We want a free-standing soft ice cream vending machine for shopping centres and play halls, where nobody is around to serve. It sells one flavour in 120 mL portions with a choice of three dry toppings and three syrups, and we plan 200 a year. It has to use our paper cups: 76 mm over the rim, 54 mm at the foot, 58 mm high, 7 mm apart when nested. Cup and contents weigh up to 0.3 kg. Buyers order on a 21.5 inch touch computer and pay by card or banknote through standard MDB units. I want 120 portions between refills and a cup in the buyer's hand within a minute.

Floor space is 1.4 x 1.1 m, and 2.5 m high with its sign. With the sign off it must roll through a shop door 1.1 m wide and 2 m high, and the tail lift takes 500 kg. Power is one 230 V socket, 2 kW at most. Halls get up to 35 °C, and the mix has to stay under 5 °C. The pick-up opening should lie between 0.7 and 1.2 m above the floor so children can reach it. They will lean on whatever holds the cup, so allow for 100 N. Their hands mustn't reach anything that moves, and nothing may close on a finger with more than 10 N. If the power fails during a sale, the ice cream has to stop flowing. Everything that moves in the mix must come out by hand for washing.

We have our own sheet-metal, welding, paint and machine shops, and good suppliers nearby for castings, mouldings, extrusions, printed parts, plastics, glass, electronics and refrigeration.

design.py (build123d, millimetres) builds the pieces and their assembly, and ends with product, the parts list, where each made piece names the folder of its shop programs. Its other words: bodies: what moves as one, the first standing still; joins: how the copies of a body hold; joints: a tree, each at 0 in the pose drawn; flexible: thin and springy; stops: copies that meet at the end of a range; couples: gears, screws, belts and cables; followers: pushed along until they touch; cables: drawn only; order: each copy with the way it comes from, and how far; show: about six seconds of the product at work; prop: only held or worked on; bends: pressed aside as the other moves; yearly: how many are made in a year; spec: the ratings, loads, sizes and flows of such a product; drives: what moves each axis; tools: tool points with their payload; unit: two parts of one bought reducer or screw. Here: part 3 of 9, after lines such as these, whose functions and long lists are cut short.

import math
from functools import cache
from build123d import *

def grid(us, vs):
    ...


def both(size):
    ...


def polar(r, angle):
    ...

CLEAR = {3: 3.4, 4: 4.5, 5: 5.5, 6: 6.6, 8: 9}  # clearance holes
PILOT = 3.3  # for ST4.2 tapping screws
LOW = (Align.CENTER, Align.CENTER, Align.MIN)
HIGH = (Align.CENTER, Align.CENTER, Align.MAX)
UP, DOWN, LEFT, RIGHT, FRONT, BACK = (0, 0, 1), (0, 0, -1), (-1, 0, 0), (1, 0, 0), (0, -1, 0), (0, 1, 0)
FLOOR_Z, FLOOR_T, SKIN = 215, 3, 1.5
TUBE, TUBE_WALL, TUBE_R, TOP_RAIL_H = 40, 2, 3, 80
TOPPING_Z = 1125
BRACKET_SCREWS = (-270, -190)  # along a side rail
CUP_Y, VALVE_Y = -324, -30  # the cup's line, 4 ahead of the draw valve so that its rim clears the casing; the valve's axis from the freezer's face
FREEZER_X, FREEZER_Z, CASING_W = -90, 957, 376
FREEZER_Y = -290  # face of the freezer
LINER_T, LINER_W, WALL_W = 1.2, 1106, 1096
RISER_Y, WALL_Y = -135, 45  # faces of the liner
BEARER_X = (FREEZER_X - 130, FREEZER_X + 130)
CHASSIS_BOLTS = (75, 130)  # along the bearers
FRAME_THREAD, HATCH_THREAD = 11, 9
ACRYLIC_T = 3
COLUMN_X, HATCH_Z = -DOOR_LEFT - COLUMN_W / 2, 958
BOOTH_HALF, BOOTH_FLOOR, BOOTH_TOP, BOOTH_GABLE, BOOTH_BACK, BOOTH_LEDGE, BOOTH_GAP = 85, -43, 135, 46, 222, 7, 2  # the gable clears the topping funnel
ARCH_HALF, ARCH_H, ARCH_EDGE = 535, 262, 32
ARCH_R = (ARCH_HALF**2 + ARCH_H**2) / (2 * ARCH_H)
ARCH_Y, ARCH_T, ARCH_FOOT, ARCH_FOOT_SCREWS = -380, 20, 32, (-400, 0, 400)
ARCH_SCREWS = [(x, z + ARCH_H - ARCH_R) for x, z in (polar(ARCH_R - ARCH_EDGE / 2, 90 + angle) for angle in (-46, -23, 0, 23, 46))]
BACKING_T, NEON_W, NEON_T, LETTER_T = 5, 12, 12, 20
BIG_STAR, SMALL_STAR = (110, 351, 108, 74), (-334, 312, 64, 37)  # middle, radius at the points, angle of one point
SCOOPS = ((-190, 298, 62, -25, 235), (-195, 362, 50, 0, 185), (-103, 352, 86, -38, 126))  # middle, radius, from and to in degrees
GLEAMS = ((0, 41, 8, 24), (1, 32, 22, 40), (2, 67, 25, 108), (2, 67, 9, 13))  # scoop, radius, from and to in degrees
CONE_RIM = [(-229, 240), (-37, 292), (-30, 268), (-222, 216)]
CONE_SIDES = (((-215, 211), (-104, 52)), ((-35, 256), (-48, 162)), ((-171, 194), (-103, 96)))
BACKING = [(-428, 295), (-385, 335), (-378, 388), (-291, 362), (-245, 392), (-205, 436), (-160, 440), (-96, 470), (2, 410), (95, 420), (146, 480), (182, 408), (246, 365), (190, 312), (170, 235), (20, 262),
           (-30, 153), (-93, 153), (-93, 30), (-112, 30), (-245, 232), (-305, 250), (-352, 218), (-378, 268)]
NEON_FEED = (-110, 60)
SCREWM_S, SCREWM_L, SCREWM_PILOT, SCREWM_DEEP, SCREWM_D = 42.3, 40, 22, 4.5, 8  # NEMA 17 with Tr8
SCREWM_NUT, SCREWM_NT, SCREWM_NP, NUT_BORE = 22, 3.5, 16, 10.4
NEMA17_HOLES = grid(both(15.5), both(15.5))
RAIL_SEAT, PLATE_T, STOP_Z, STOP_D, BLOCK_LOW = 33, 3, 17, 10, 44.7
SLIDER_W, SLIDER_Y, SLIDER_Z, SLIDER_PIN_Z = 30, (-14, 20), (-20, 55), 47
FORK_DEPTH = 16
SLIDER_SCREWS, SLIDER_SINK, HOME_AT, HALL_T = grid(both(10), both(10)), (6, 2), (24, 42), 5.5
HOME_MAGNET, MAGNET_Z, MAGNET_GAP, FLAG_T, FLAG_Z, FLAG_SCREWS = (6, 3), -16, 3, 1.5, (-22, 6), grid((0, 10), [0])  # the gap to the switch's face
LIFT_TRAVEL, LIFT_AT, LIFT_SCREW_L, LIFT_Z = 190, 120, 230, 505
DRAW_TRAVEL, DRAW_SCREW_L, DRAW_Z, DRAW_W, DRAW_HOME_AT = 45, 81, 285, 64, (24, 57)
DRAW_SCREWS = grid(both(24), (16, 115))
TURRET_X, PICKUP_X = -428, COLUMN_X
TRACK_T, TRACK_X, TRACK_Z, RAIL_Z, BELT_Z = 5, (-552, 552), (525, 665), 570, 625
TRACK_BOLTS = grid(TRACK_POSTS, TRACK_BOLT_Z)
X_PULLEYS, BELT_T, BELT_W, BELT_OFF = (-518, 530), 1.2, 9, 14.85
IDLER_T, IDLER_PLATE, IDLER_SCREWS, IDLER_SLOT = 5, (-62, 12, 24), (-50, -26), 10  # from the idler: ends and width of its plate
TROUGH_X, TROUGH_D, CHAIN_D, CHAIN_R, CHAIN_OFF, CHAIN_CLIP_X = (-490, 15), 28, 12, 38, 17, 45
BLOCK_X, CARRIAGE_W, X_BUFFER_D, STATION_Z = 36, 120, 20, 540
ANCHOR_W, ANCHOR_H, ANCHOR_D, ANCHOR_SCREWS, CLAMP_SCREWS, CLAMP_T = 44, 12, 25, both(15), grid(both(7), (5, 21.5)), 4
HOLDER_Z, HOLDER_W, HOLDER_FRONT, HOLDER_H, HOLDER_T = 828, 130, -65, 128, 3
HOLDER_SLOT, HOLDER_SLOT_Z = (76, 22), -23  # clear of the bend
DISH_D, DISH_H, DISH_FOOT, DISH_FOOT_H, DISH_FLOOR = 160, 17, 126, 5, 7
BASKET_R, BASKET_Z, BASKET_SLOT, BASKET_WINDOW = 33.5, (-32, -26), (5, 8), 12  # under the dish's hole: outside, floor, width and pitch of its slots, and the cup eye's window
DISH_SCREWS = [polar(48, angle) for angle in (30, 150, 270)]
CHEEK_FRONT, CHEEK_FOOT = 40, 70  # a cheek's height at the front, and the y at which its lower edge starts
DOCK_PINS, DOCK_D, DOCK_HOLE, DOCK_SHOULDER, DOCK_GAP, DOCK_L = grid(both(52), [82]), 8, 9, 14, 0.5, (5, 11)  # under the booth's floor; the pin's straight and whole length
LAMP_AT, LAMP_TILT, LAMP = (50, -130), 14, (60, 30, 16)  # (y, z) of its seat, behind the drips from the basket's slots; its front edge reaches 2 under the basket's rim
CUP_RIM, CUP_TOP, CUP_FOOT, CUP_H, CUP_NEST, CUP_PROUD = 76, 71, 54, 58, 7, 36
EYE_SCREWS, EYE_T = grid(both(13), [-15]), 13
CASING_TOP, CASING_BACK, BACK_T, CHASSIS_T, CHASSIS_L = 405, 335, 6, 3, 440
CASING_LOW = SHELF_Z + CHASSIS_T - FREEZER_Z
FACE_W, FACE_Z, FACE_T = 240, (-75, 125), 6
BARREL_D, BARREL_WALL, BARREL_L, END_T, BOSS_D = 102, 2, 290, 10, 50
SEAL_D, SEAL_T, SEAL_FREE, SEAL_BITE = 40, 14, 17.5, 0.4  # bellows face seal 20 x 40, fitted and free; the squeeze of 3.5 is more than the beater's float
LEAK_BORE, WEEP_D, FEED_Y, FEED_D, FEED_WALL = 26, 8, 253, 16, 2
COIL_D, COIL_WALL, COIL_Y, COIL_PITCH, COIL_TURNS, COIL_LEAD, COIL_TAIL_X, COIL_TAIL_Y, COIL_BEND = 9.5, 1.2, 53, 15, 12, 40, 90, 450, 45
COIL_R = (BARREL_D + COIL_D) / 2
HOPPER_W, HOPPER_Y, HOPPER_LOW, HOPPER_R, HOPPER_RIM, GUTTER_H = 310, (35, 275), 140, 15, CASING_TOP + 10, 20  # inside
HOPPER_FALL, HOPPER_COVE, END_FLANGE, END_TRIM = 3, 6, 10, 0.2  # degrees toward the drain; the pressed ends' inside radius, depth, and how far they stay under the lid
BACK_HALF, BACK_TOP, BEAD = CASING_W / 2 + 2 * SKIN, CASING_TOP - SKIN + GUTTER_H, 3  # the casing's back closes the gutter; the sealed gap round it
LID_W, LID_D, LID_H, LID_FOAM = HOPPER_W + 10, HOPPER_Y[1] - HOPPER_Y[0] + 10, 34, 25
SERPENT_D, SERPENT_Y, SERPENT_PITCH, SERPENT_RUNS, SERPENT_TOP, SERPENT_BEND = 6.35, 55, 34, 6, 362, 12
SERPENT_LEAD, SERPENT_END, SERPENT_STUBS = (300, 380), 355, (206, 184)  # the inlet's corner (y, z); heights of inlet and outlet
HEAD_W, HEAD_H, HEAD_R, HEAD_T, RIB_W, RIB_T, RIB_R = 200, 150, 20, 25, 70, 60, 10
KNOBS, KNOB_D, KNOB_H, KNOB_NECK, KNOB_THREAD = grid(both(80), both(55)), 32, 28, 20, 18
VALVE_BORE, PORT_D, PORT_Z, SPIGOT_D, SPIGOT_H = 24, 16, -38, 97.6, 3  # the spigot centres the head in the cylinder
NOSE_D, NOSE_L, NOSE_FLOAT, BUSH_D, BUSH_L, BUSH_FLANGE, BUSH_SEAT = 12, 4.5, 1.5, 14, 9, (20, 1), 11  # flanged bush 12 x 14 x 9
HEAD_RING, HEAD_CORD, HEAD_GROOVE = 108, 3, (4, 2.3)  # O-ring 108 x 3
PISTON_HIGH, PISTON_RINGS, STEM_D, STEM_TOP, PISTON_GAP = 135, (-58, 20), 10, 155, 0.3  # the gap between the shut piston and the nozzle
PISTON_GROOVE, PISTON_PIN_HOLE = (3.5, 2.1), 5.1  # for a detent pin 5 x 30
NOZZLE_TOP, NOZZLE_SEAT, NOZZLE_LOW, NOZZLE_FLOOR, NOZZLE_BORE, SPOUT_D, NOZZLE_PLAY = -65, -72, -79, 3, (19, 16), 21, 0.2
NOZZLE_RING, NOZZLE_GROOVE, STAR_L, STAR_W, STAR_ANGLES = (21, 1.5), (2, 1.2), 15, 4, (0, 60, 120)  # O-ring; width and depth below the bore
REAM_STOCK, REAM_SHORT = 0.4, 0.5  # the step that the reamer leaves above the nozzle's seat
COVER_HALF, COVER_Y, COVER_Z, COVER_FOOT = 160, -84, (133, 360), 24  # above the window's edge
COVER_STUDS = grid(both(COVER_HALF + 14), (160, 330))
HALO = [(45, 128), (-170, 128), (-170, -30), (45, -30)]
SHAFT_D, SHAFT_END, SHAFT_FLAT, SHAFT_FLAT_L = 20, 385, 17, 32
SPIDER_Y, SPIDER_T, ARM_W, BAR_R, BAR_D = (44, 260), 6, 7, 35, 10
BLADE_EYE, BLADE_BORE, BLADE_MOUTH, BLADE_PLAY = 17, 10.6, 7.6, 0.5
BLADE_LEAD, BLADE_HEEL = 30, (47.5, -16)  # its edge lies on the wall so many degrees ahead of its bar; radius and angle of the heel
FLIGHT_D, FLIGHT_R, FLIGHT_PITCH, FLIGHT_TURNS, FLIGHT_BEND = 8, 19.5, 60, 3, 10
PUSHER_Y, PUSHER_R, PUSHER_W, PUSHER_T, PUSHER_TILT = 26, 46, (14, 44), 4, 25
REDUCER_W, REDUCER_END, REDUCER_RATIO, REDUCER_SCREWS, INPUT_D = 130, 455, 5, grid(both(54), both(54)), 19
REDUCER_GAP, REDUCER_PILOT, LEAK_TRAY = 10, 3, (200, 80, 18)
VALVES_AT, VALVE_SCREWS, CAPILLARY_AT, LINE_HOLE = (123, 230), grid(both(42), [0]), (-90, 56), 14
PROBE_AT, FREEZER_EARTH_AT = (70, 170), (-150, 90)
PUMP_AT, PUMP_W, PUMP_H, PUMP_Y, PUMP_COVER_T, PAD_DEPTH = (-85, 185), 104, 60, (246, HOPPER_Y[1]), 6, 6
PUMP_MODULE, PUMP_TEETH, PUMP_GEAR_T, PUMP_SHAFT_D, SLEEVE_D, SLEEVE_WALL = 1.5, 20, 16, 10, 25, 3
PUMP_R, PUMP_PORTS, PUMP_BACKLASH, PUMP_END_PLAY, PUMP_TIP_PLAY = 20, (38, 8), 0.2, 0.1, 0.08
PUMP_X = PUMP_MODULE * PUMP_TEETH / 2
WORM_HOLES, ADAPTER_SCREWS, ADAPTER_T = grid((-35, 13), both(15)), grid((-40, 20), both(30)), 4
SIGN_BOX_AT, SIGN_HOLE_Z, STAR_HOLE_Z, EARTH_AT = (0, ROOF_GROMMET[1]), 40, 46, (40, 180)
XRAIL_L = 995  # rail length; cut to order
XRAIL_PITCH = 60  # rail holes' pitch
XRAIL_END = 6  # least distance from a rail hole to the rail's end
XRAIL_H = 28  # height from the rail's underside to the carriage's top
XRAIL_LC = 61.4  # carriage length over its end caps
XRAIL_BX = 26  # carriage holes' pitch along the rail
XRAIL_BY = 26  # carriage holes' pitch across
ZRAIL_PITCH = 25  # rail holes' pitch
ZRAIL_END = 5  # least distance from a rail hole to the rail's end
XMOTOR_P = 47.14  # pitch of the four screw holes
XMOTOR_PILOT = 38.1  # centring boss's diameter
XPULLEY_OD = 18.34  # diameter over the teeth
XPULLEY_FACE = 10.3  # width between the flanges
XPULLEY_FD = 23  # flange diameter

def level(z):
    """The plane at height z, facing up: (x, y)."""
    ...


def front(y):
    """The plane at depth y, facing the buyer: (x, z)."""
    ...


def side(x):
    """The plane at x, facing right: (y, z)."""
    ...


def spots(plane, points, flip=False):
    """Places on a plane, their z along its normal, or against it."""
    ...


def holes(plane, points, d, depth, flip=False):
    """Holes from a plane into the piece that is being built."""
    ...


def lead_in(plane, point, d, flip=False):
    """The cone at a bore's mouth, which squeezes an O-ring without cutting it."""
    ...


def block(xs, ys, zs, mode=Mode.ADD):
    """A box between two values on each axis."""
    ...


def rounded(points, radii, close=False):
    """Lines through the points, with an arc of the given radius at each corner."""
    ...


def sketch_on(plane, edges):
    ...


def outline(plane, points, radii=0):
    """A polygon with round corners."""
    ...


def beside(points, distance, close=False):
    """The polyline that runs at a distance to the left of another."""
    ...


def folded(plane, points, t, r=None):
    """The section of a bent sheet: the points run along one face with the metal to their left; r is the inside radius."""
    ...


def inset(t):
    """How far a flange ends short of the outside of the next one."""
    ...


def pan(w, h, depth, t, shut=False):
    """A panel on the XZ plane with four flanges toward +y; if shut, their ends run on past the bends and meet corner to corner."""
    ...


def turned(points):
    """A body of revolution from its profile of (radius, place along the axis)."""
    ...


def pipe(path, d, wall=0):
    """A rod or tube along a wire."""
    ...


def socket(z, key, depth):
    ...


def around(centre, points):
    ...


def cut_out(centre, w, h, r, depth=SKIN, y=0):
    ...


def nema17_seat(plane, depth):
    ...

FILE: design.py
def arch(plane, r, low=0):
    """The part of the arch's circle that lies above a height."""
    rise = ARCH_H - ARCH_R + r
    half = math.sqrt(r * r - (r - rise + low) ** 2)
    return sketch_on(plane, [Edge.make_three_point_arc((half, low), (0, rise), (-half, low)), Edge.make_line((-half, low), (half, low))])


@cache
def make_arch_back():
    with BuildPart() as back:
        extrude(arch(Plane.XZ, ARCH_R - 1, inset(SKIN) + 1), amount=-SKIN)
        extrude(folded(Plane.YZ, [(0, 20), (0, 0), (ARCH_FOOT, 0)], SKIN), amount=ARCH_FOOT_SCREWS[-1] + 30, both=True)
        holes(Plane.XZ, ARCH_SCREWS, CLEAR[4], SKIN)
        holes(Plane.XZ, [(0, SIGN_HOLE_Z)], 8, SKIN)
        holes(level(SKIN), grid(ARCH_FOOT_SCREWS, [ARCH_FOOT - 11]), CLEAR[4], SKIN)
    return back.part


@cache
def make_arch_rim():
    with BuildPart() as rim:
        extrude(arch(Plane.XY, ARCH_R), amount=ARCH_T)
        extrude(arch(Plane.XY, ARCH_R - ARCH_EDGE), amount=ARCH_T, mode=Mode.SUBTRACT)
        holes(Plane.XY, ARCH_SCREWS, 4, FRAME_THREAD, True)
    return rim.part


@cache
def make_arch_face():
    with BuildPart() as face:
        extrude(arch(Plane.XY, ARCH_R - ARCH_EDGE), amount=-ACRYLIC_T)
        holes(Plane.XY, [NEON_FEED], 5, ACRYLIC_T)
    return face.part


@cache
def make_led_bar():
    with BuildPart() as bar:
        Box(600, 12, 6, align=LOW)
    return bar.part


@cache
def make_neon_backing():
    with BuildPart() as backing:
        extrude(outline(Plane.XY, BACKING, [8, 30, 8, 60, 40, 50, 40, 90, 90, 30, 10, 30, 10, 30, 10, 20, 4, 4, 4, 4, 20, 30, 8, 30]), amount=BACKING_T)
        holes(level(BACKING_T), [NEON_FEED], 5, BACKING_T)
    return backing.part


def stroke(a, b, width):
    SlotCenterPoint([(u + v) / 2 for u, v in zip(a, b)], b, width)


def bow(centre, r, start, end, width):
    SlotArc(Edge.make_three_point_arc(*around(centre, [polar(r, angle) for angle in (start, (start + end) / 2, end)])), width)


def star(r, angle):
    points = [polar(r * (0.5 if k % 2 else 1), angle + 36 * k) for k in range(10)]
    for distance, mode in ((-NEON_W / 2, Mode.ADD), (NEON_W / 2, Mode.SUBTRACT)):
        extrude(outline(Plane.XY, beside(points, distance, True), [8 - distance, 8 + distance] * 5), amount=NEON_T, mode=mode)


@cache
def make_big_star():
    with BuildPart() as neon:
        star(*BIG_STAR[2:])
    return neon.part


@cache
def make_small_star():
    with BuildPart() as neon:
        star(*SMALL_STAR[2:])
    return neon.part


@cache
def make_scoop(k):
    x, z, r, start, end = SCOOPS[k]
    with BuildPart() as neon:
        with BuildSketch():
            bow((x, z), r, start, end, NEON_W)
            Polygon(*beside(CONE_RIM, NEON_W / 2 + 0.5, True), align=None, mode=Mode.SUBTRACT)
            for u, v, other, *_ in SCOOPS[:k]:  # it ends at the scoops in front of it
                with Locations((u, v)):
                    Circle(other + NEON_W / 2 + 0.5, mode=Mode.SUBTRACT)
            if k < 2:  # the short gleam comes wired to its scoop
                gleam(k)
        extrude(amount=NEON_T)
    return neon.part


def gleam(k):
    scoop, r, start, end = GLEAMS[k]
    bow(SCOOPS[scoop][:2], r, start, end, NEON_W - 2)


@cache
def make_scoop_gleam():
    with BuildPart() as neon:
        with BuildSketch() as strips:
            gleam(2)
            gleam(3)
        extrude(strips.sketch, amount=NEON_T)
    return neon.part


@cache
def make_neon_cone():
    with BuildPart() as neon:
        with BuildSketch():
            for a, b in [*zip(CONE_RIM, CONE_RIM[1:] + CONE_RIM[:1]), *CONE_SIDES[:2]]:
                stroke(a, b, NEON_W)
        extrude(amount=NEON_T)
    return neon.part


@cache
def make_cone_gleam():
    with BuildPart() as neon:
        with BuildSketch():
            stroke(*CONE_SIDES[2], NEON_W)
        extrude(amount=NEON_T)
    return neon.part


@cache
def make_letter_i():
    with BuildPart() as letter:
        with BuildSketch():
            stroke((0, 22), (4, 146), 42)
            stroke((-16, 12), (19, 12), 24)
            stroke((-20, 156), (18, 156), 24)
        extrude(amount=LETTER_T)
    return letter.part


def round_letter(points, radii, width):
    """A stroke of even width along a rounded polyline."""
    SlotArc(Wire(rounded(points, radii)), width)


@cache
def make_letter_c():
    with BuildPart() as letter:
        with BuildSketch():
            round_letter([(28, 88), (16, 106), (-32, 106), (-32, 17), (18, 17), (29, 33)], [20, 37, 37, 20], 34)
        extrude(amount=LETTER_T)
    return letter.part


@cache
def make_letter_e():
    with BuildPart() as letter:
        with BuildSketch():
            round_letter([(32, 34), (20, 16), (-33, 16), (-33, 90)], [20, 40], 32)
            with Locations((0, 96)):
                RectangleRounded(98, 88, 43)
            with Locations((7, 98)):
                SlotOverall(32, 22, rotation=80, mode=Mode.SUBTRACT)
        extrude(amount=LETTER_T)
    return letter.part


@cache
def make_letter_big_c():
    with BuildPart() as letter:
        with BuildSketch():
            round_letter([(33, 100), (30, 131), (-38, 131), (-38, 19), (24, 19), (37, 48)], [22, 46, 46, 22], 38)
        extrude(amount=LETTER_T)
    return letter.part


@cache
def make_letter_r():
    with BuildPart() as letter:
        with BuildSketch():
            stroke((-2, 18), (-2, 112), 36)
            bow((27, 90), 25, 20, 170, 32)
        extrude(amount=LETTER_T)
    return letter.part


@cache
def make_letter_a():
    with BuildPart() as letter:
        with BuildSketch():
            round_letter([(-30, 102), (-12, 124), (28, 124), (28, 16)], [24, 28], 32)
            with Locations((-4, 42)):
                RectangleRounded(88, 84, 40)
            with Locations((-2, 42)):
                SlotOverall(36, 18, rotation=55, mode=Mode.SUBTRACT)
        extrude(amount=LETTER_T)
    return letter.part


@cache
def make_letter_m():
    with BuildPart() as letter:
        with BuildSketch():
            stroke((-52, 16), (-52, 122), 32)
            for x, top in ((-26, 88), (25, 84)):
                bow((x, top), 26, 0, 160, 31)
                stroke((x + 26, top), (x + 26, 16), 32)
        extrude(amount=LETTER_T)
    return letter.part


# ---- Screw drive ----


@cache
def make_screw_motor():
    with BuildPart() as motor:
        Box(SCREWM_S, SCREWM_S, SCREWM_L, align=HIGH)
        chamfer(motor.edges().filter_by(Axis.Z), 4.5)
        Cylinder(SCREWM_PILOT / 2, 2, align=LOW)
        holes(level(2), [(0, 0)], SCREWM_D + 0.1, 32)
        holes(Plane.XY, NEMA17_HOLES, 3, SCREWM_DEEP)
        block((SCREWM_S / 2, SCREWM_S / 2 + 5), both(8), (2 - SCREWM_L, 9 - SCREWM_L))  # keyed socket
    return motor.part


@cache
def make_lead_screw(length):
    with BuildPart() as screw:
        turned([(0, -29.9), (SCREWM_D / 2, -29.9), (SCREWM_D / 2, length - 0.8), (SCREWM_D / 2 - 0.8, length), (0, length)])
    return screw.part


@cache
def make_lead_nut():
    bore, barrel = SCREWM_D / 2 + 0.05, NUT_BORE / 2 - 0.1
    with BuildPart() as nut:
        turned([(bore, -5), (barrel, -5), (barrel, -SCREWM_NT), (SCREWM_NUT / 2, -SCREWM_NT), (SCREWM_NUT / 2, 0), (barrel, 0), (barrel, 10), (bore, 10)])
        holes(Plane.XY, [polar(SCREWM_NP / 2, 90 * k) for k in range(4)], 3.5, SCREWM_NT)
    return nut.part


def rail_holes(length, pitch, end):
    count = int((length - 2 * end) // pitch) + 1
    return [pitch * (k - (count - 1) / 2) for k in range(count)]


def drive_points(travel):
    """The rail's screws and the two stops, as (x, z) on the back plate."""
    middle = BLOCK_LOW + travel / 2
    return [(0, middle + z) for z in rail_holes(travel + 45, ZRAIL_PITCH, ZRAIL_END)], [(0, STOP_Z), (0, 2 * middle - STOP_Z)]


def drive_bracket(w, travel, home):
    """The angle that carries motor, rail, stops and home switch."""
    rail, stops = drive_points(travel)
    extrude(folded(Plane.YZ, [(-24, 0), (RAIL_SEAT + PLATE_T, 0), (RAIL_SEAT + PLATE_T, stops[1][1] + 12)], PLATE_T), amount=w / 2, both=True)
    nema17_seat(level(PLATE_T), PLATE_T)
    holes(front(RAIL_SEAT), [*rail, home], 3, PLATE_T)
    holes(front(RAIL_SEAT), stops, 4, PLATE_T)


@cache
def make_slider():
    with BuildPart() as slider:
        block(both(SLIDER_W / 2), SLIDER_Y, SLIDER_Z)
        holes(level(SLIDER_Z[1]), [(0, 0)], NUT_BORE, SLIDER_Z[1] - SLIDER_Z[0])
        holes(level(SLIDER_Z[0]), grid([0], both(SCREWM_NP / 2)), 3, 8, True)
        with Locations(*spots(front(SLIDER_Y[0]), SLIDER_SCREWS)):
            CounterBoreHole(CLEAR[3] / 2, SLIDER_SINK[0] / 2, SLIDER_SINK[1])
        block(both(NUT_BORE / 2), (SLIDER_Y[0], 0), (SLIDER_Z[1] - FORK_DEPTH, SLIDER_Z[1]), Mode.SUBTRACT)  # the piston's stem leaves by this fork when the head is pulled off
        holes(side(SLIDER_W / 2), [(0, SLIDER_PIN_Z)], PISTON_PIN_HOLE, SLIDER_W)
        holes(side(SLIDER_W / 2), FLAG_SCREWS, 3, 8)
    return slider.part


MAGNET_SEAT = RAIL_SEAT - HALL_T - MAGNET_GAP - HOME_MAGNET[1]


@cache
def make_magnet_flag():
    """It holds the home magnet beside the slider, with its pole toward the Hall switch."""
    x = SLIDER_W / 2
    with BuildPart() as flag:
        extrude(folded(level(FLAG_Z[0]), [(HOME_AT[0] + 5, MAGNET_SEAT), (x, MAGNET_SEAT), (x, -6)], FLAG_T), amount=FLAG_Z[1] - FLAG_Z[0])
        holes(side(x + FLAG_T), FLAG_SCREWS, CLEAR[3], FLAG_T)
    return flag.part


@cache
def make_hall_switch():
    with BuildPart() as switch:
        block(both(5), (-20, 4), (0, HALL_T))
        holes(level(HALL_T), [(0, 0)], CLEAR[3], HALL_T)
    return switch.part


@cache
def make_magnet(d, h):
    with BuildPart() as magnet:
        Cylinder(d / 2, h, align=LOW)
    return magnet.part


# ---- Traverse and cup holder ----

RAIL_X = (TURRET_X + PICKUP_X) / 2
X_RAIL_SCREWS = [(RAIL_X + x, RAIL_Z) for x in rail_holes(XRAIL_L, XRAIL_PITCH, XRAIL_END)]
X_BUFFERS = [(RAIL_X + x, RAIL_Z) for x in both((PICKUP_X - TURRET_X + XRAIL_LC + X_BUFFER_D) / 2 + BLOCK_X)]
X_MOTOR_SCREWS = around((X_PULLEYS[0], BELT_Z), grid(both(XMOTOR_P / 2), both(XMOTOR_P / 2)))
IDLER_SPOTS = [(X_PULLEYS[1] + x, BELT_Z) for x in IDLER_SCREWS]
STATIONS = [(x - 12, STATION_Z) for x in (TURRET_X, FREEZER_X, PICKUP_X)]
BLOCK_SCREWS = [point for x in both(BLOCK_X) for point in around((x, RAIL_Z - LIFT_Z), grid(both(XRAIL_BX / 2), both(XRAIL_BY / 2)))]

ANCHOR_Z = BELT_Z - XPULLEY_OD / 2 - BELT_T - LIFT_Z
LIFT_Y = RISER_Y - TRACK_T - XRAIL_H - PLATE_T - RAIL_SEAT
LIFT_CLIP_H = TRACK_T + XRAIL_H - CHAIN_OFF
HOLDER_BACK, HOLDER_SCREW_Z = LIFT_Y + SLIDER_Y[0] - CUP_Y, LIFT_Z + BLOCK_LOW + LIFT_AT - HOLDER_Z


@cache
def make_track():
    with BuildPart() as track:
        extrude(outline(Plane.XY, [(TRACK_X[0], TRACK_Z[0]), (TRACK_X[1], TRACK_Z[0]), (TRACK_X[1], TRACK_Z[1]), (TRACK_X[0], TRACK_Z[1])], 5), amount=TRACK_T)
        face = level(TRACK_T)
        holes(face, [(X_PULLEYS[0], BELT_Z)], XMOTOR_PILOT + 0.3, TRACK_T)
        for points, d in ((STATIONS, 3), (X_RAIL_SCREWS, 4), (X_MOTOR_SCREWS + IDLER_SPOTS + TRACK_BOLTS, 5), (X_BUFFERS, 6)):
            holes(face, points, d, TRACK_T)
    return track.part


@cache
def make_idler_plate():
    """Pulled outward in its slots and clamped, it tensions the belt."""
    left, right, w = IDLER_PLATE
    with BuildPart() as plate:
        with BuildSketch():
            with Locations(((left + right) / 2, 0)):
                RectangleRounded(right - left, w, 4)
            with Locations(*grid(IDLER_SCREWS, [0])):
                SlotCenterToCenter(IDLER_SLOT, CLEAR[5], mode=Mode.SUBTRACT)
        extrude(amount=-IDLER_T)
        holes(Plane.XY, [(0, 0)], 5, IDLER_T)
    return plate.part


@cache
def make_cable_trough():
    with BuildPart() as trough:
        extrude(folded(side(TROUGH_X[0]), [(0, -16), (0, 0), (-TROUGH_D + LINER_T, 0), (-TROUGH_D + LINER_T, 12)], LINER_T), amount=TROUGH_X[1] - TROUGH_X[0])
    return trough.part


@cache
def make_idler_stud():
    low, high = BELT_OFF - IDLER_T - 6.5, BELT_OFF - IDLER_T + 6.5
    with BuildPart() as stud:
        turned([(0, -4.5), (2.5, -4.5), (2.5, 0), (5, 0), (5, low), (3, low), (3, high), (5, high), (5, high + 3), (0, high + 3)])
        socket(high + 3, 3, 2.5)
    return stud.part


@cache
def make_idler():
    r, half = XPULLEY_OD / 2, XPULLEY_FACE / 2
    with BuildPart() as idler:
        turned([(3.03, -6.4), (XPULLEY_FD / 2, -6.4), (XPULLEY_FD / 2, -half), (r, -half), (r, half), (XPULLEY_FD / 2, half), (XPULLEY_FD / 2, 6.4), (3.03, 6.4)])
    return idler.part


@cache
def make_traverse_belt():
    with BuildPart() as belt:
        with BuildSketch():  # open belt whose ends meet under the clamp, drawn endless and without teeth
            SlotCenterToCenter(X_PULLEYS[1] - X_PULLEYS[0], XPULLEY_OD + 2 * BELT_T)
            SlotCenterToCenter(X_PULLEYS[1] - X_PULLEYS[0], XPULLEY_OD, mode=Mode.SUBTRACT)
        extrude(amount=BELT_W / 2, both=True)
    return belt.part


@cache
def make_carriage():
    with BuildPart() as carriage:
        drive_bracket(CARRIAGE_W, LIFT_TRAVEL, HOME_AT)
        holes(front(RAIL_SEAT), BLOCK_SCREWS + grid(ANCHOR_SCREWS, [ANCHOR_Z - ANCHOR_H / 2]), CLEAR[4], PLATE_T)
    return carriage.part


@cache
def make_belt_anchor():
    with BuildPart() as anchor:
        block(both(ANCHOR_W / 2), (0, ANCHOR_D), (-ANCHOR_H, 0))
        holes(Plane.XZ, grid(ANCHOR_SCREWS, [-ANCHOR_H / 2]), 4, 9)
        holes(Plane.XY, CLAMP_SCREWS, 3, ANCHOR_H)
    return anchor.part


@cache
def make_belt_clamp():
    with BuildPart() as clamp:
        extrude(outline(Plane.XY, [(-ANCHOR_W / 2, 0.5), (ANCHOR_W / 2, 0.5), (ANCHOR_W / 2, ANCHOR_D), (-ANCHOR_W / 2, ANCHOR_D)], 2), amount=CLAMP_T)  # without its teeth
        holes(level(CLAMP_T), CLAMP_SCREWS, CLEAR[3], CLAMP_T)
    return clamp.part


HOLDER_LOW = HOLDER_SCREW_Z - 22


@cache
def make_holder():
    with BuildPart() as holder:
        extrude(folded(Plane.YZ, [(HOLDER_BACK, HOLDER_LOW), (HOLDER_BACK, 0), (HOLDER_FRONT, 0), (HOLDER_FRONT, -HOLDER_H)], HOLDER_T), amount=HOLDER_W / 2, both=True)
        holes(Plane.XY, [(0, 0)], CUP_TOP + 1, HOLDER_T)
        holes(Plane.XY, DISH_SCREWS, CLEAR[3], HOLDER_T)
        holes(Plane.XY, DOCK_PINS, DOCK_HOLE, HOLDER_T)
        block(both(HOLDER_SLOT[0] / 2), (HOLDER_FRONT, HOLDER_FRONT + HOLDER_T), [HOLDER_SLOT_Z + z for z in both(HOLDER_SLOT[1] / 2)], Mode.SUBTRACT)
        holes(front(HOLDER_BACK - HOLDER_T), around((0, HOLDER_SCREW_Z), SLIDER_SCREWS), CLEAR[3], HOLDER_T)
        holes(front(HOLDER_BACK - HOLDER_T), EYE_SCREWS, 3, HOLDER_T)
    return holder.part


@cache
def make_holder_cheek():
    """A gusset between the holder's top and its leg."""
    near, far = HOLDER_FRONT + HOLDER_T, HOLDER_BACK - HOLDER_T
    with BuildPart() as cheek:
        corners = [(near, -HOLDER_T), (far, -HOLDER_T), (far, HOLDER_LOW), (CHEEK_FOOT, HOLDER_LOW), (near, -CHEEK_FRONT)]
        extrude(outline(Plane.YZ, corners, [HOLDER_T + 1, HOLDER_T + 1, 1, 10, 1]), amount=HOLDER_T / 2, both=True)
    return cheek.part


@cache
def make_lamp_plate():
    with BuildPart() as plate:
        Box(HOLDER_W - 2 * HOLDER_T, LAMP[1], HOLDER_T, align=HIGH)
    return plate.part


@cache
def make_uv_lamp():
    """It shines up through the empty dish onto the star plate, between sales and only while doors and shutter are shut."""
    with BuildPart() as lamp:
        Box(*LAMP, align=LOW)
        holes(level(LAMP[2]), grid((-18, 0, 18), [0]), 10, 4)
    return lamp.part


DOCK_Z = HATCH_Z + BOOTH_FLOOR - LINER_T
DOCK_DROP = DOCK_Z - (HOLDER_Z + LIFT_TRAVEL - LIFT_AT) - DOCK_GAP


@cache
def make_dock_pin():
    """The raised holder slides onto two of these: they take the moment of a hand that leans on the dish, and their shoulders a pull."""
    r, (straight, whole) = DOCK_D / 2, DOCK_L
    with BuildPart() as pin:
        turned([(0, 0), (DOCK_SHOULDER / 2, 0), (DOCK_SHOULDER / 2, -DOCK_DROP), (r, -DOCK_DROP), (r, -DOCK_DROP - straight), (r / 2, -DOCK_DROP - whole), (0, -DOCK_DROP - whole)])
    return pin.part


def cup_radius(below_rim):
    return (CUP_TOP - (CUP_TOP - CUP_FOOT) * below_rim / CUP_H) / 2


@cache
def make_dish():
    """The basket under its hole stops a hand that follows the cup. Its slots run along y, as the UV lamp's light does."""
    (low, floor), (width, pitch), bore = BASKET_Z, BASKET_SLOT, cup_radius(CUP_PROUD)
    with BuildPart() as dish:
        turned([(0, low), (BASKET_R, low), (BASKET_R, 0), (DISH_FOOT / 2, 0), (DISH_FOOT / 2, DISH_FOOT_H), (DISH_D / 2, DISH_H - 2), (DISH_D / 2, DISH_H), (DISH_D / 2 - 3, DISH_H),
                (DISH_FOOT / 2 - 5, DISH_FLOOR), (cup_radius(CUP_PROUD - DISH_FLOOR), DISH_FLOOR), (bore, 0), (bore, floor), (0, floor)])
        holes(level(DISH_FLOOR), DISH_SCREWS, 3, DISH_FLOOR)
        holes(front(BASKET_R), [(0, EYE_SCREWS[0][1])], BASKET_WINDOW, 8, True)
        with BuildSketch(level(low)):
            for k in range(-3, 4):
                with Locations((pitch * k, 0)):
                    SlotOverall(2 * math.sqrt((bore - 1) ** 2 - (pitch * abs(k) + width / 2) ** 2), width, rotation=90)
        extrude(amount=floor - low, mode=Mode.SUBTRACT)
    return dish.part


@cache
def make_cups(count):
    """Nested paper cups, standing on z = 0."""
    rims = [point for k in range(count) for z in [CUP_H + k * CUP_NEST] for point in ((cup_radius(2.5), z - 2.5), (CUP_RIM / 2, z - 2.5), (CUP_RIM / 2, z), (CUP_TOP / 2 - 0.4, z))]
    floor = (count - 1) * CUP_NEST + 6
    with BuildPart() as cups:
        turned([(0, 0), (CUP_FOOT / 2, 0), *rims, (cup_radius(CUP_H - 6) - 0.4, floor), (0, floor)])
    return cups.part


@cache
def make_cup_eye():
    with BuildPart() as eye:
        Box(34, 16, EYE_T, align=LOW)
        holes(level(EYE_T), [(x, 0) for x, _ in EYE_SCREWS], CLEAR[3], EYE_T)
        holes(level(EYE_T), [(0, 0)], 7, 0.6)
    return eye.part


# ---- Freezer ----

BACK_Y = CASING_BACK + BACK_T
DRAW_SCREW_SPOTS = [(x, DRAW_Z - z) for x, z in DRAW_SCREWS]
CASING_SCREWS = [(y - FREEZER_Y, TOPPING_Z - 2 - TUBE / 2 - FREEZER_Z) for y in BRACKET_SCREWS]
PUMP_AXIS = (PUMP_AT[0] + PUMP_X, PUMP_AT[1])
SERPENT_X, SERPENT_Z = HOPPER_W / 2 + SKIN + SERPENT_D / 2, HOPPER_LOW - SKIN - SERPENT_D / 2
HOPPER_OUT, REDUCER_Y = (HOPPER_Y[0] - SKIN, HOPPER_Y[1] + SKIN), BACK_Y + REDUCER_GAP


@cache
def make_chassis():
    half = CASING_W / 2
    with BuildPart() as chassis:
        extrude(outline(level(CASING_LOW), [(-half, FACE_T), (half, FACE_T), (half, CHASSIS_L), (-half, CHASSIS_L)], [3, 3, 10, 10]), amount=-CHASSIS_T)
        holes(level(CASING_LOW), around((-FREEZER_X, -FREEZER_Y), grid(BEARER_X, CHASSIS_BOLTS)), CLEAR[8], CHASSIS_T)
    return chassis.part


@cache
def make_casing():
    half = CASING_W / 2
    with BuildPart() as casing:
        extrude(folded(level(CASING_LOW), [(-half, CASING_BACK), (-half, FACE_T), (half, FACE_T), (half, CASING_BACK)], SKIN), amount=CASING_TOP - SKIN - CASING_LOW)
        holes(front(FACE_T), [(0, 0)], BARREL_D + 0.3, SKIN)
        holes(front(FACE_T), DRAW_SCREW_SPOTS, PILOT, SKIN)
        holes(front(FACE_T), COVER_STUDS, 4, SKIN)
        holes(side(half), CASING_SCREWS, PILOT, SKIN)
    return casing.part


@cache
def make_casing_back():
    with BuildPart() as back:
        block(both(BACK_HALF), (CASING_BACK, BACK_Y), (CASING_LOW, BACK_TOP))
        inside = front(CASING_BACK)
        holes(inside, [(0, 0)], BOSS_D + 0.3, BACK_T)
        holes(inside, [PUMP_AXIS], SLEEVE_D - 2 * SLEEVE_WALL, BACK_T)
        holes(inside, [(COIL_TAIL_X, COIL_R), CAPILLARY_AT, PROBE_AT, *grid([SERPENT_X], SERPENT_STUBS)], LINE_HOLE, BACK_T)
        holes(inside, [(0, 330)], 30, BACK_T)  # the foam is poured in here
        holes(inside, REDUCER_SCREWS, 6, BACK_T)
        holes(inside, around(PUMP_AXIS, ADAPTER_SCREWS) + around(VALVES_AT, VALVE_SCREWS) + [FREEZER_EARTH_AT], 4, BACK_T)
    return back.part


@cache
def make_casing_top():
    """A gutter round the hopper's rim, welded to the casing's back: spills leave by its open front corners and fall into the drip tray."""
    low, near, gap = CASING_TOP - SKIN, FACE_T - 2 * SKIN, inset(SKIN)
    with BuildPart() as top:
        extrude(folded(front(CASING_BACK), [(-BACK_HALF, BACK_TOP), (-BACK_HALF, low), (BACK_HALF, low), (BACK_HALF, BACK_TOP)], SKIN), amount=CASING_BACK - near - gap)
        extrude(folded(Plane.YZ, [(near, BACK_TOP), (near, low), (CASING_BACK, low)], SKIN), amount=BACK_HALF - gap, both=True)
        with BuildSketch(level(low)):
            with Locations((0, sum(HOPPER_Y) / 2)):
                RectangleRounded(HOPPER_W + 2 * SKIN + 0.2, HOPPER_OUT[1] - HOPPER_OUT[0] + 0.2, HOPPER_COVE + SKIN + 0.1)
        extrude(amount=SKIN, mode=Mode.SUBTRACT)
    return top.part


@cache
def make_face_plate():
    with BuildPart() as plate:
        extrude(outline(Plane.XZ, [(-FACE_W / 2, FACE_Z[0]), (FACE_W / 2, FACE_Z[0]), (FACE_W / 2, FACE_Z[1]), (-FACE_W / 2, FACE_Z[1])], HEAD_R), amount=-FACE_T)
        holes(Plane.XZ, [(0, 0)], BARREL_D + 0.2, FACE_T)
        holes(Plane.XZ, KNOBS, 8, FACE_T)
    return plate.part


def tube(d, wall, length):
    """A length of round tube along z."""
    with BuildSketch() as section:
        Circle(d / 2)
        Circle(d / 2 - wall, mode=Mode.SUBTRACT)
    extrude(section.sketch, amount=length)


@cache
def make_barrel():
    with BuildPart() as barrel:
        tube(BARREL_D, BARREL_WALL, BARREL_L)
        holes(side(BARREL_D / 2), [(0, FEED_Y)], FEED_D + 0.1, 2 * BARREL_WALL)
    return barrel.part


@cache
def make_barrel_end():
    """Its boss centres the reducer; what passes the seal drips out of it, in the open gap ahead of the reducer."""
    r, start = BARREL_D / 2 - BARREL_WALL - 0.05, BARREL_L - END_T
    length, bore = REDUCER_Y + REDUCER_PILOT - start, LEAK_BORE / 2
    with BuildPart() as end:
        turned([(bore + 0.5, 0), (r - 0.5, 0), (r, 0.5), (r, END_T), (BOSS_D / 2, END_T), (BOSS_D / 2, length - 0.5), (BOSS_D / 2 - 0.5, length), (bore, length), (bore, 0.5)])
        holes(side(-BOSS_D / 2), [(0, BACK_Y + REDUCER_GAP / 2 - start)], WEEP_D, BOSS_D / 2, True)
    return end.part


@cache
def make_shaft_seal():
    """It comes out with the beater. The head pushes it home: with the shaft's shoulder on the nose bush, its bellows is still squeezed by 2, which gives 16 N. It is drawn as fitted."""
    grip, r, end = SHAFT_D / 2 - 0.2, SEAL_D / 2, SEAL_T + SEAL_BITE
    with BuildPart() as seal:
        turned([(grip, 0), (grip + 4, 0), (grip + 4, 4), (r, 8), (r, end), (r - 5, end), (r - 5, 9), (grip, 6)])
    return seal.part


FEED_L, FEED_BORE = HOPPER_LOW - BARREL_D / 2 + BARREL_WALL, FEED_D - 2 * FEED_WALL


@cache
def make_feed_tube():
    with BuildPart() as feed:
        tube(FEED_D, FEED_WALL, FEED_L)  # flush with the hopper's floor, which drains through it
        lead_in(level(FEED_L), (0, 0), FEED_BORE)
    return feed.part


def evaporator_path():
    """Lead, turns and tail."""
    top = COIL_PITCH * COIL_TURNS
    tail = rounded([(COIL_R, 0, top), (COIL_R, COIL_TAIL_X, top), (COIL_R, COIL_TAIL_X, COIL_TAIL_Y - COIL_Y)], COIL_BEND)
    return [Edge.make_line((COIL_R, -COIL_LEAD), (COIL_R, 0)), Edge.make_helix(COIL_PITCH, top, COIL_R), *tail]


@cache
def make_evaporator():
    lead, _, *tail = evaporator_path()
    start = Plane((COIL_R, 0, 0), z_dir=BACK)
    section = Face(Wire.make_circle(COIL_D / 2, start), [Wire.make_circle(COIL_D / 2 - COIL_WALL, start)])
    turn = Solid.sweep(section, Edge.make_helix(COIL_PITCH, COIL_PITCH, COIL_R), is_frenet=True)
    with BuildPart() as coil:
        pipe(Wire([lead]), COIL_D, COIL_WALL)
        pipe(Wire(tail), COIL_D, COIL_WALL)
        add([Pos(0, 0, k * COIL_PITCH) * turn for k in range(COIL_TURNS)])
    return coil.part


def hopper_outline(out):
    """The hopper's section at a distance outside the mix, as (x, z); its floor falls from both sides to the drain."""
    half = HOPPER_W / 2
    edge = HOPPER_LOW + half * math.tan(math.radians(HOPPER_FALL))
    return [point[:2] for point in beside([(-half, HOPPER_RIM), (-half, edge), (0, HOPPER_LOW), (half, edge), (half, HOPPER_RIM)], -out)]


def serpent_path():
    """The inlet goes to the front; from there each run goes down one wall of the hopper, under its floor and up the other wall."""
    (lead_y, lead_z), (inlet, outlet), out = SERPENT_LEAD, SERPENT_STUBS, SKIN + SERPENT_D / 2
    points = [(SERPENT_X, SERPENT_END, inlet), (SERPENT_X, lead_y, inlet), (SERPENT_X, lead_y, lead_z)]
    for k in range(SERPENT_RUNS):
        way, y = (-1) ** k, SERPENT_Y + k * SERPENT_PITCH
        under = [(-way * x, y, z) for x, z in hopper_outline(out)[1:-1]]
        points += [(way * SERPENT_X, y, SERPENT_TOP if k else lead_z), *under, (-way * SERPENT_X, y, SERPENT_TOP if k < SERPENT_RUNS - 1 else outlet)]
    return rounded([*points, (SERPENT_X, SERPENT_END, outlet)], [SERPENT_BEND] * 2 + [SERPENT_BEND, *[HOPPER_R + out] * 3, SERPENT_BEND] * SERPENT_RUNS)


@cache
def make_hopper_coil():
    with BuildPart() as coil:
        pipe(Wire(serpent_path()), SERPENT_D, COIL_WALL)
    return coil.part


@cache
def make_hopper(drilled=True):
    """Its ends are butt-welded on, and the seams ground flush; the drain is drilled after bending."""
    with BuildPart() as hopper:
        extrude(folded(front(HOPPER_Y[1] - END_FLANGE), hopper_outline(SKIN), SKIN, HOPPER_R), amount=HOPPER_Y[1] - HOPPER_Y[0] - 2 * END_FLANGE)
        if drilled:
            holes(level(HOPPER_LOW + SKIN), [(0, FEED_Y)], FEED_D, 3 * SKIN)
    return hopper.part


def hopper_form(y, way, out, depth=END_FLANGE, rise=-END_TRIM):
    """The body at a distance outside the mix, at the end y that faces way: coved all round, and open at the rim."""
    (left, _), *floor, (right, _) = hopper_outline(out)
    section = outline(front(y + way * out), [(left, HOPPER_RIM + rise), *floor, (right, HOPPER_RIM + rise)], [0, *[HOPPER_R + out] * 3, 0])
    body = Solid.extrude(section, (0, -way * (depth + out), 0))
    end = body.faces().sort_by(Axis.Y)[0 if way < 0 else -1]
    return body.fillet(HOPPER_COVE + out, end.edges().sort_by(Axis.Z)[:-1])


def hopper_end(y, way):
    """A pressed end, so that the mix meets no square corner."""
    add(hopper_form(y, way, SKIN))
    add(hopper_form(y, way, 0), mode=Mode.SUBTRACT)


@cache
def make_hopper_front():
    with BuildPart() as wall:
        hopper_end(HOPPER_Y[0], -1)
    return wall.part


@cache
def make_hopper_back():
    with BuildPart() as wall:
        hopper_end(HOPPER_Y[1], 1)
        cut_out(PUMP_AT, PUMP_W + 0.2, PUMP_H + 0.2, PUMP_R + 0.1, SKIN, HOPPER_Y[1])
        holes(front(HOPPER_Y[1]), [PROBE_AT], 8.2, SKIN)
    return wall.part


@cache
def make_mix_probe():
    """Its tip stands in the mix; it reads the temperature, and tells when the mix has run down to it."""
    with BuildPart() as probe:
        turned([(0, -12), (4, -12), (4, 0), (7, 0), (7, 3), (3, 5), (3, 28), (2, 30), (0, 30)])
    return probe.part


@cache
def make_hopper_lid():
    with BuildPart() as lid:
        pan(LID_W, LID_D, LID_H, LINER_T)  # its corners are welded shut after bending; they are drawn open
    return lid.part


@cache
def make_lid_foam():
    with BuildPart() as slab:
        block(both(LID_W / 2 - 3), (LINER_T, LINER_T + LID_FOAM), both(LID_D / 2 - 3))
    return slab.part


@cache
def make_lid_liner():
    # its edge is sealed to the lid with food-grade silicone
    with BuildPart() as sheet:
        block(both(LID_W / 2 - LINER_T - 0.1), (LINER_T + LID_FOAM, 2 * LINER_T + LID_FOAM), both(LID_D / 2 - LINER_T - 0.1))
    return sheet.part


@cache
def make_foam():
    """Poured in place, it closes round coils and leads; it is drawn with plain channels for them"""
    half = CASING_W / 2 - SKIN
    with BuildPart() as foam:
        extrude(outline(level(CASING_LOW), [(-half, FACE_T + SKIN), (half, FACE_T + SKIN), (half, CASING_BACK), (-half, CASING_BACK)], [SKIN, SKIN, 0, 0]), amount=CASING_TOP - SKIN - CASING_LOW)
        block(both(SERPENT_X + SERPENT_D / 2), HOPPER_OUT, (SERPENT_Z - SERPENT_D / 2, CASING_TOP), Mode.SUBTRACT)
        block([SERPENT_X + x for x in both(SERPENT_D / 2)], (HOPPER_OUT[1], CASING_BACK), (SERPENT_STUBS[1] - SERPENT_D, SERPENT_LEAD[1] + SERPENT_D), Mode.SUBTRACT)
        holes(Plane.XZ, [(0, 0)], BARREL_D + 2 * COIL_D + 0.4, BARREL_L)
        holes(Plane.XZ, [(0, 0)], BOSS_D, CASING_BACK)
        holes(level(HOPPER_LOW), [(0, FEED_Y)], FEED_D, HOPPER_LOW)
        cut_out(PUMP_AT, PUMP_W, PUMP_H, PUMP_R, PAD_DEPTH, HOPPER_Y[1])
        holes(front(HOPPER_Y[1]), [PUMP_AXIS], SLEEVE_D, CASING_BACK)
        holes(front(HOPPER_Y[1]), [PROBE_AT], 16, CASING_BACK)
        block((0, COIL_TAIL_X + 6), (COIL_Y + COIL_PITCH * COIL_TURNS - 6, CASING_BACK), (COIL_R - 6, COIL_R + 6), Mode.SUBTRACT)  # room of the suction tail
        block((CAPILLARY_AT[0] - 9, -30), (COIL_Y - 10, CASING_BACK), (COIL_R - 9, COIL_R + 9), Mode.SUBTRACT)  # room of the capillary and the probe's lead
        block((-30, 0), (COIL_Y - 10, COIL_Y + 10), (COIL_R - 8, COIL_R + 8), Mode.SUBTRACT)
        holes(side(half), CASING_SCREWS, 5, 12)
        holes(front(FACE_T), DRAW_SCREW_SPOTS, 5, 12)
    return foam.part


@cache
def make_head():
    with BuildPart() as head:
        with BuildSketch(Plane.XZ):
            RectangleRounded(HEAD_W, HEAD_H, HEAD_R)
        extrude(amount=HEAD_T)
        extrude(outline(Plane.XY, [(-RIB_W / 2, -HEAD_T), (-RIB_W / 2, -RIB_T), (RIB_W / 2, -RIB_T), (RIB_W / 2, -HEAD_T)], [0, RIB_R, RIB_R, 0]), amount=HEAD_H / 2, both=True)
        with BuildSketch(Plane.XZ):
            Circle(SPIGOT_D / 2)
        extrude(amount=-SPIGOT_H)
        with BuildSketch(Plane.XZ):
            Circle((HEAD_RING + HEAD_CORD + HEAD_GROOVE[0]) / 2)
            Circle((HEAD_RING + HEAD_CORD - HEAD_GROOVE[0]) / 2, mode=Mode.SUBTRACT)
        extrude(amount=HEAD_GROOVE[1], mode=Mode.SUBTRACT)
        holes(Plane.XZ, KNOBS, CLEAR[8], HEAD_T, True)
        holes(front(SPIGOT_H), [(0, 0)], BUSH_D, BUSH_SEAT, True)
        holes(front(SPIGOT_H), [(0, PORT_Z)], PORT_D, SPIGOT_H - VALVE_Y, True)  # its edge in the bore is rounded by hand, for the piston's ring to pass; drawn sharp
        for d, low in ((SPOUT_D, -HEAD_H / 2), (VALVE_BORE - REAM_STOCK, NOZZLE_SEAT), (VALVE_BORE, NOZZLE_SEAT + REAM_SHORT)):
            holes(level(HEAD_H / 2), [(0, VALVE_Y)], d, HEAD_H / 2 - low)
        lead_in(level(HEAD_H / 2), (0, VALVE_Y), VALVE_BORE)
    return head.part


@cache
def make_nose_bush():
    bore, r, (flange, t) = NOSE_D / 2 + 0.04, BUSH_D / 2 + 0.04, BUSH_FLANGE
    with BuildPart() as bush:
        turned([(bore, t - BUSH_L), (r - 0.3, t - BUSH_L), (r, t + 0.5 - BUSH_L), (r, 0), (flange / 2, 0), (flange / 2, t), (bore, t)])
    return bush.part


@cache
def make_knob():
    with BuildPart() as knob:
        turned([(4, 0), (KNOB_NECK / 2, 0), (KNOB_NECK / 2, 12), (KNOB_D / 2 - 1, 12), (KNOB_D / 2, 13), (KNOB_D / 2, KNOB_H - 2), (KNOB_D / 2 - 2, KNOB_H), (0, KNOB_H), (0, KNOB_THREAD), (4, KNOB_THREAD)])
    return knob.part


@cache
def make_piston():
    """Its nose fills the nozzle down to the star plate, so that nothing stays in the spout."""
    r, shoulder, tip = VALVE_BORE / 2 - 0.08, NOZZLE_TOP + PISTON_GAP, NOZZLE_LOW + NOZZLE_FLOOR + PISTON_GAP
    (wide, narrow), half, root = (d / 2 - NOZZLE_PLAY for d in NOZZLE_BORE), PISTON_GROOVE[0] / 2, VALVE_BORE / 2 - PISTON_GROOVE[1]
    grooves = [point for z in PISTON_RINGS for point in ((r, z - half), (root, z - half), (root, z + half), (r, z + half))]
    with BuildPart() as piston:
        turned([(0, tip), (narrow, tip), (wide, shoulder), (r - 1, shoulder), (r, shoulder + 1), *grooves,
                (r, PISTON_HIGH), (STEM_D / 2, PISTON_HIGH), (STEM_D / 2, STEM_TOP - 0.8), (STEM_D / 2 - 0.8, STEM_TOP), (0, STEM_TOP)])
        holes(side(STEM_D / 2), [(0, DRAW_Z - BLOCK_LOW - DRAW_TRAVEL - SLIDER_PIN_Z)], PISTON_PIN_HOLE, STEM_D)
    return piston.part


@cache
def make_nozzle():
    """A cup that drops into the valve's bore and seals in it; the ice cream holds it on its seat. With the piston out, a finger pushes it free."""
    r, spout, floor = (VALVE_BORE - NOZZLE_PLAY) / 2, (SPOUT_D - NOZZLE_PLAY) / 2, NOZZLE_LOW + NOZZLE_FLOOR
    (low, high), root = ((NOZZLE_TOP + NOZZLE_SEAT + width) / 2 for width in both(NOZZLE_GROOVE[0])), VALVE_BORE / 2 - NOZZLE_GROOVE[1]
    with BuildPart() as nozzle:
        turned([(0, NOZZLE_LOW), (spout - 0.5, NOZZLE_LOW), (spout, NOZZLE_LOW + 0.5), (spout, NOZZLE_SEAT), (r - 0.7, NOZZLE_SEAT), (r, NOZZLE_SEAT + 0.7),
                (r, low), (root, low), (root, high), (r, high), (r, NOZZLE_TOP), (NOZZLE_BORE[0] / 2, NOZZLE_TOP), (NOZZLE_BORE[1] / 2, floor), (0, floor)])
        with BuildSketch(level(NOZZLE_LOW)):
            for angle in STAR_ANGLES:
                SlotOverall(STAR_L, STAR_W, rotation=angle)
        extrude(amount=NOZZLE_FLOOR, mode=Mode.SUBTRACT)
    return nozzle.part


@cache
def make_draw_bracket():
    with BuildPart() as bracket:
        drive_bracket(DRAW_W, DRAW_TRAVEL, DRAW_HOME_AT)
        holes(front(RAIL_SEAT), DRAW_SCREWS, CLEAR[4], PLATE_T)
    return bracket.part


@cache
def make_valve_cover():
    (low, high), gap, foot = COVER_Z, inset(LINER_T), COVER_HALF + COVER_FOOT
    with BuildPart() as cover:
        extrude(folded(level(low + gap), [(foot, FACE_T), (COVER_HALF, FACE_T), (COVER_HALF, COVER_Y), (-COVER_HALF, COVER_Y), (-COVER_HALF, FACE_T), (-foot, FACE_T)], LINER_T), amount=high - low - 2 * gap)
        extrude(folded(Plane.YZ, [(0, high), (COVER_Y - LINER_T, high), (COVER_Y - LINER_T, low), (0, low)], LINER_T), amount=COVER_HALF + LINER_T - gap, both=True)
        block(both(VALVE_BORE / 2 + 3), (-48, 0), (low, low + LINER_T), Mode.SUBTRACT)
        block((-70, -50), (-16, 0), (high - LINER_T, high), Mode.SUBTRACT)  # cable notch
        holes(front(FACE_T - LINER_T), COVER_STUDS, CLEAR[4], LINER_T)
    return cover.part


@cache
def make_halo():
    """The strip is tied to a wire former, which isn't drawn"""
    with BuildPart() as neon:
        for distance, mode in ((-5, Mode.ADD), (5, Mode.SUBTRACT)):
            extrude(outline(Plane.XZ, beside(HALO, distance, True), [r - distance for r in (12, 50, 105, 16)]), amount=-10, mode=mode)
    return neon.part


# ---- Beater; z runs from the cylinder's mouth to the back ----

CAGE_Y, SHOULDER_Y = (SPIDER_Y[0] + SPIDER_T, SPIDER_Y[1]), SPIGOT_H + BUSH_FLANGE[1] + NOSE_FLOAT
BLADE_EDGE = Vector(*polar(BARREL_D / 2 - BARREL_WALL, BLADE_LEAD)) - (BAR_R, 0)
BLADE_TURN = math.degrees(math.atan2(BLADE_EDGE.Y, BLADE_EDGE.X))


@cache
def make_beater_shaft():
    r = SHAFT_D / 2
    with BuildPart() as shaft:
        turned([(0, -NOSE_L), (NOSE_D / 2 - 1, -NOSE_L), (NOSE_D / 2, 1 - NOSE_L), (NOSE_D / 2, SHOULDER_Y), (r - 1, SHOULDER_Y), (r, SHOULDER_Y + 1), (r, SHAFT_END - 1.5), (r - 1.5, SHAFT_END), (0, SHAFT_END)])
        block((SHAFT_FLAT - r, r), both(r), (SHAFT_END - SHAFT_FLAT_L, SHAFT_END), Mode.SUBTRACT)
    return shaft.part


@cache
def make_spider():
    with BuildPart() as spider:
        with BuildSketch():
            Circle(SHAFT_D / 2 + 6)
            with PolarLocations(BAR_R / 2, 3):
                Rectangle(BAR_R, ARM_W)
            with PolarLocations(BAR_R, 3):
                Circle(BAR_D / 2)
            Circle(SHAFT_D / 2 + 0.1, mode=Mode.SUBTRACT)
        extrude(amount=SPIDER_T)
    return spider.part


@cache
def make_beater_bar():
    with BuildPart() as bar:
        Cylinder(BAR_D / 2, CAGE_Y[1] - CAGE_Y[0], align=LOW)
    return bar.part


def blade_section():
    """About its bar, with the edge on +x and the eye's mouth opposite."""
    eye, bore, lip = BLADE_EYE / 2, BLADE_BORE / 2, BLADE_MOUTH / 2
    edge, heel = (BLADE_EDGE.length, 0), (Vector(*polar(*BLADE_HEEL)) - (BAR_R, 0)).rotate(Axis.Z, -BLADE_TURN)
    outer, inner, back = -math.sqrt(eye**2 - lip**2), -math.sqrt(bore**2 - lip**2), polar(eye, math.degrees(math.acos(eye / edge[0])))
    return [*rounded([(outer, lip), (inner, lip)], 0), Edge.make_three_point_arc((inner, lip), (bore, 0), (inner, -lip)),
            *rounded([(inner, -lip), (outer, -lip), tuple(heel), edge, back], 0), Edge.make_three_point_arc(back, (0, eye), (outer, lip))]


@cache
def make_blade():
    """It swings on its bar, and the mix presses its edge on the wall; turned outward, it slides off over the spider for washing."""
    with BuildPart() as blade:
        extrude(sketch_on(level(BLADE_PLAY), blade_section()), amount=CAGE_Y[1] - CAGE_Y[0] - 2 * BLADE_PLAY)
    return blade.part

def flight_path():
    """Leg, bend, turns, bend and leg; the legs stand on an arm of each spider."""
    length, aside = CAGE_Y[1] - CAGE_Y[0], math.degrees(math.atan2(FLIGHT_BEND, FLIGHT_R))  # of a leg from the end of the turns
    height = FLIGHT_PITCH * (FLIGHT_TURNS - aside / 180)
    turns, leg = Edge.make_helix(FLIGHT_PITCH, height, FLIGHT_R, (0, 0, (length - height) / 2)).rotate(Axis.Z, aside), math.hypot(FLIGHT_R, FLIGHT_BEND)
    low, high = turns @ 0, turns @ 1
    return [*rounded([(leg, 0, 0), (leg, 0, low.Z), low], FLIGHT_BEND), turns, *rounded([high, (leg, 0, high.Z), (leg, 0, length)], FLIGHT_BEND)]


@cache
def make_beater_flight():
    path = flight_path()
    with BuildPart() as flight:
        for edge, before in zip(path, [path[0], *path]):
            sweep(Face(Wire.make_circle(FLIGHT_D / 2, Plane(edge @ 0, z_dir=before % 1 if edge is path[2] else edge % 0))), edge, is_frenet=True)
    return flight.part


@cache
def make_pusher():
    """One of the three slanted vanes that drive the ice cream to the port."""
    (root, tip), r = [w / 2 for w in PUSHER_W], SHAFT_D / 2
    with BuildPart() as vane:
        with BuildSketch():
            with BuildLine():
                inner, outer = ThreePointArc((r - 1.3, -root), (r + 0.1, 0), (r - 1.3, root)), ThreePointArc((PUSHER_R - 5, -tip), (PUSHER_R, 0), (PUSHER_R - 5, tip))
                for end in (0, 1):
                    Line(inner @ end, outer @ end)
            make_face()
        extrude(amount=PUSHER_T / 2, both=True)
    return vane.part
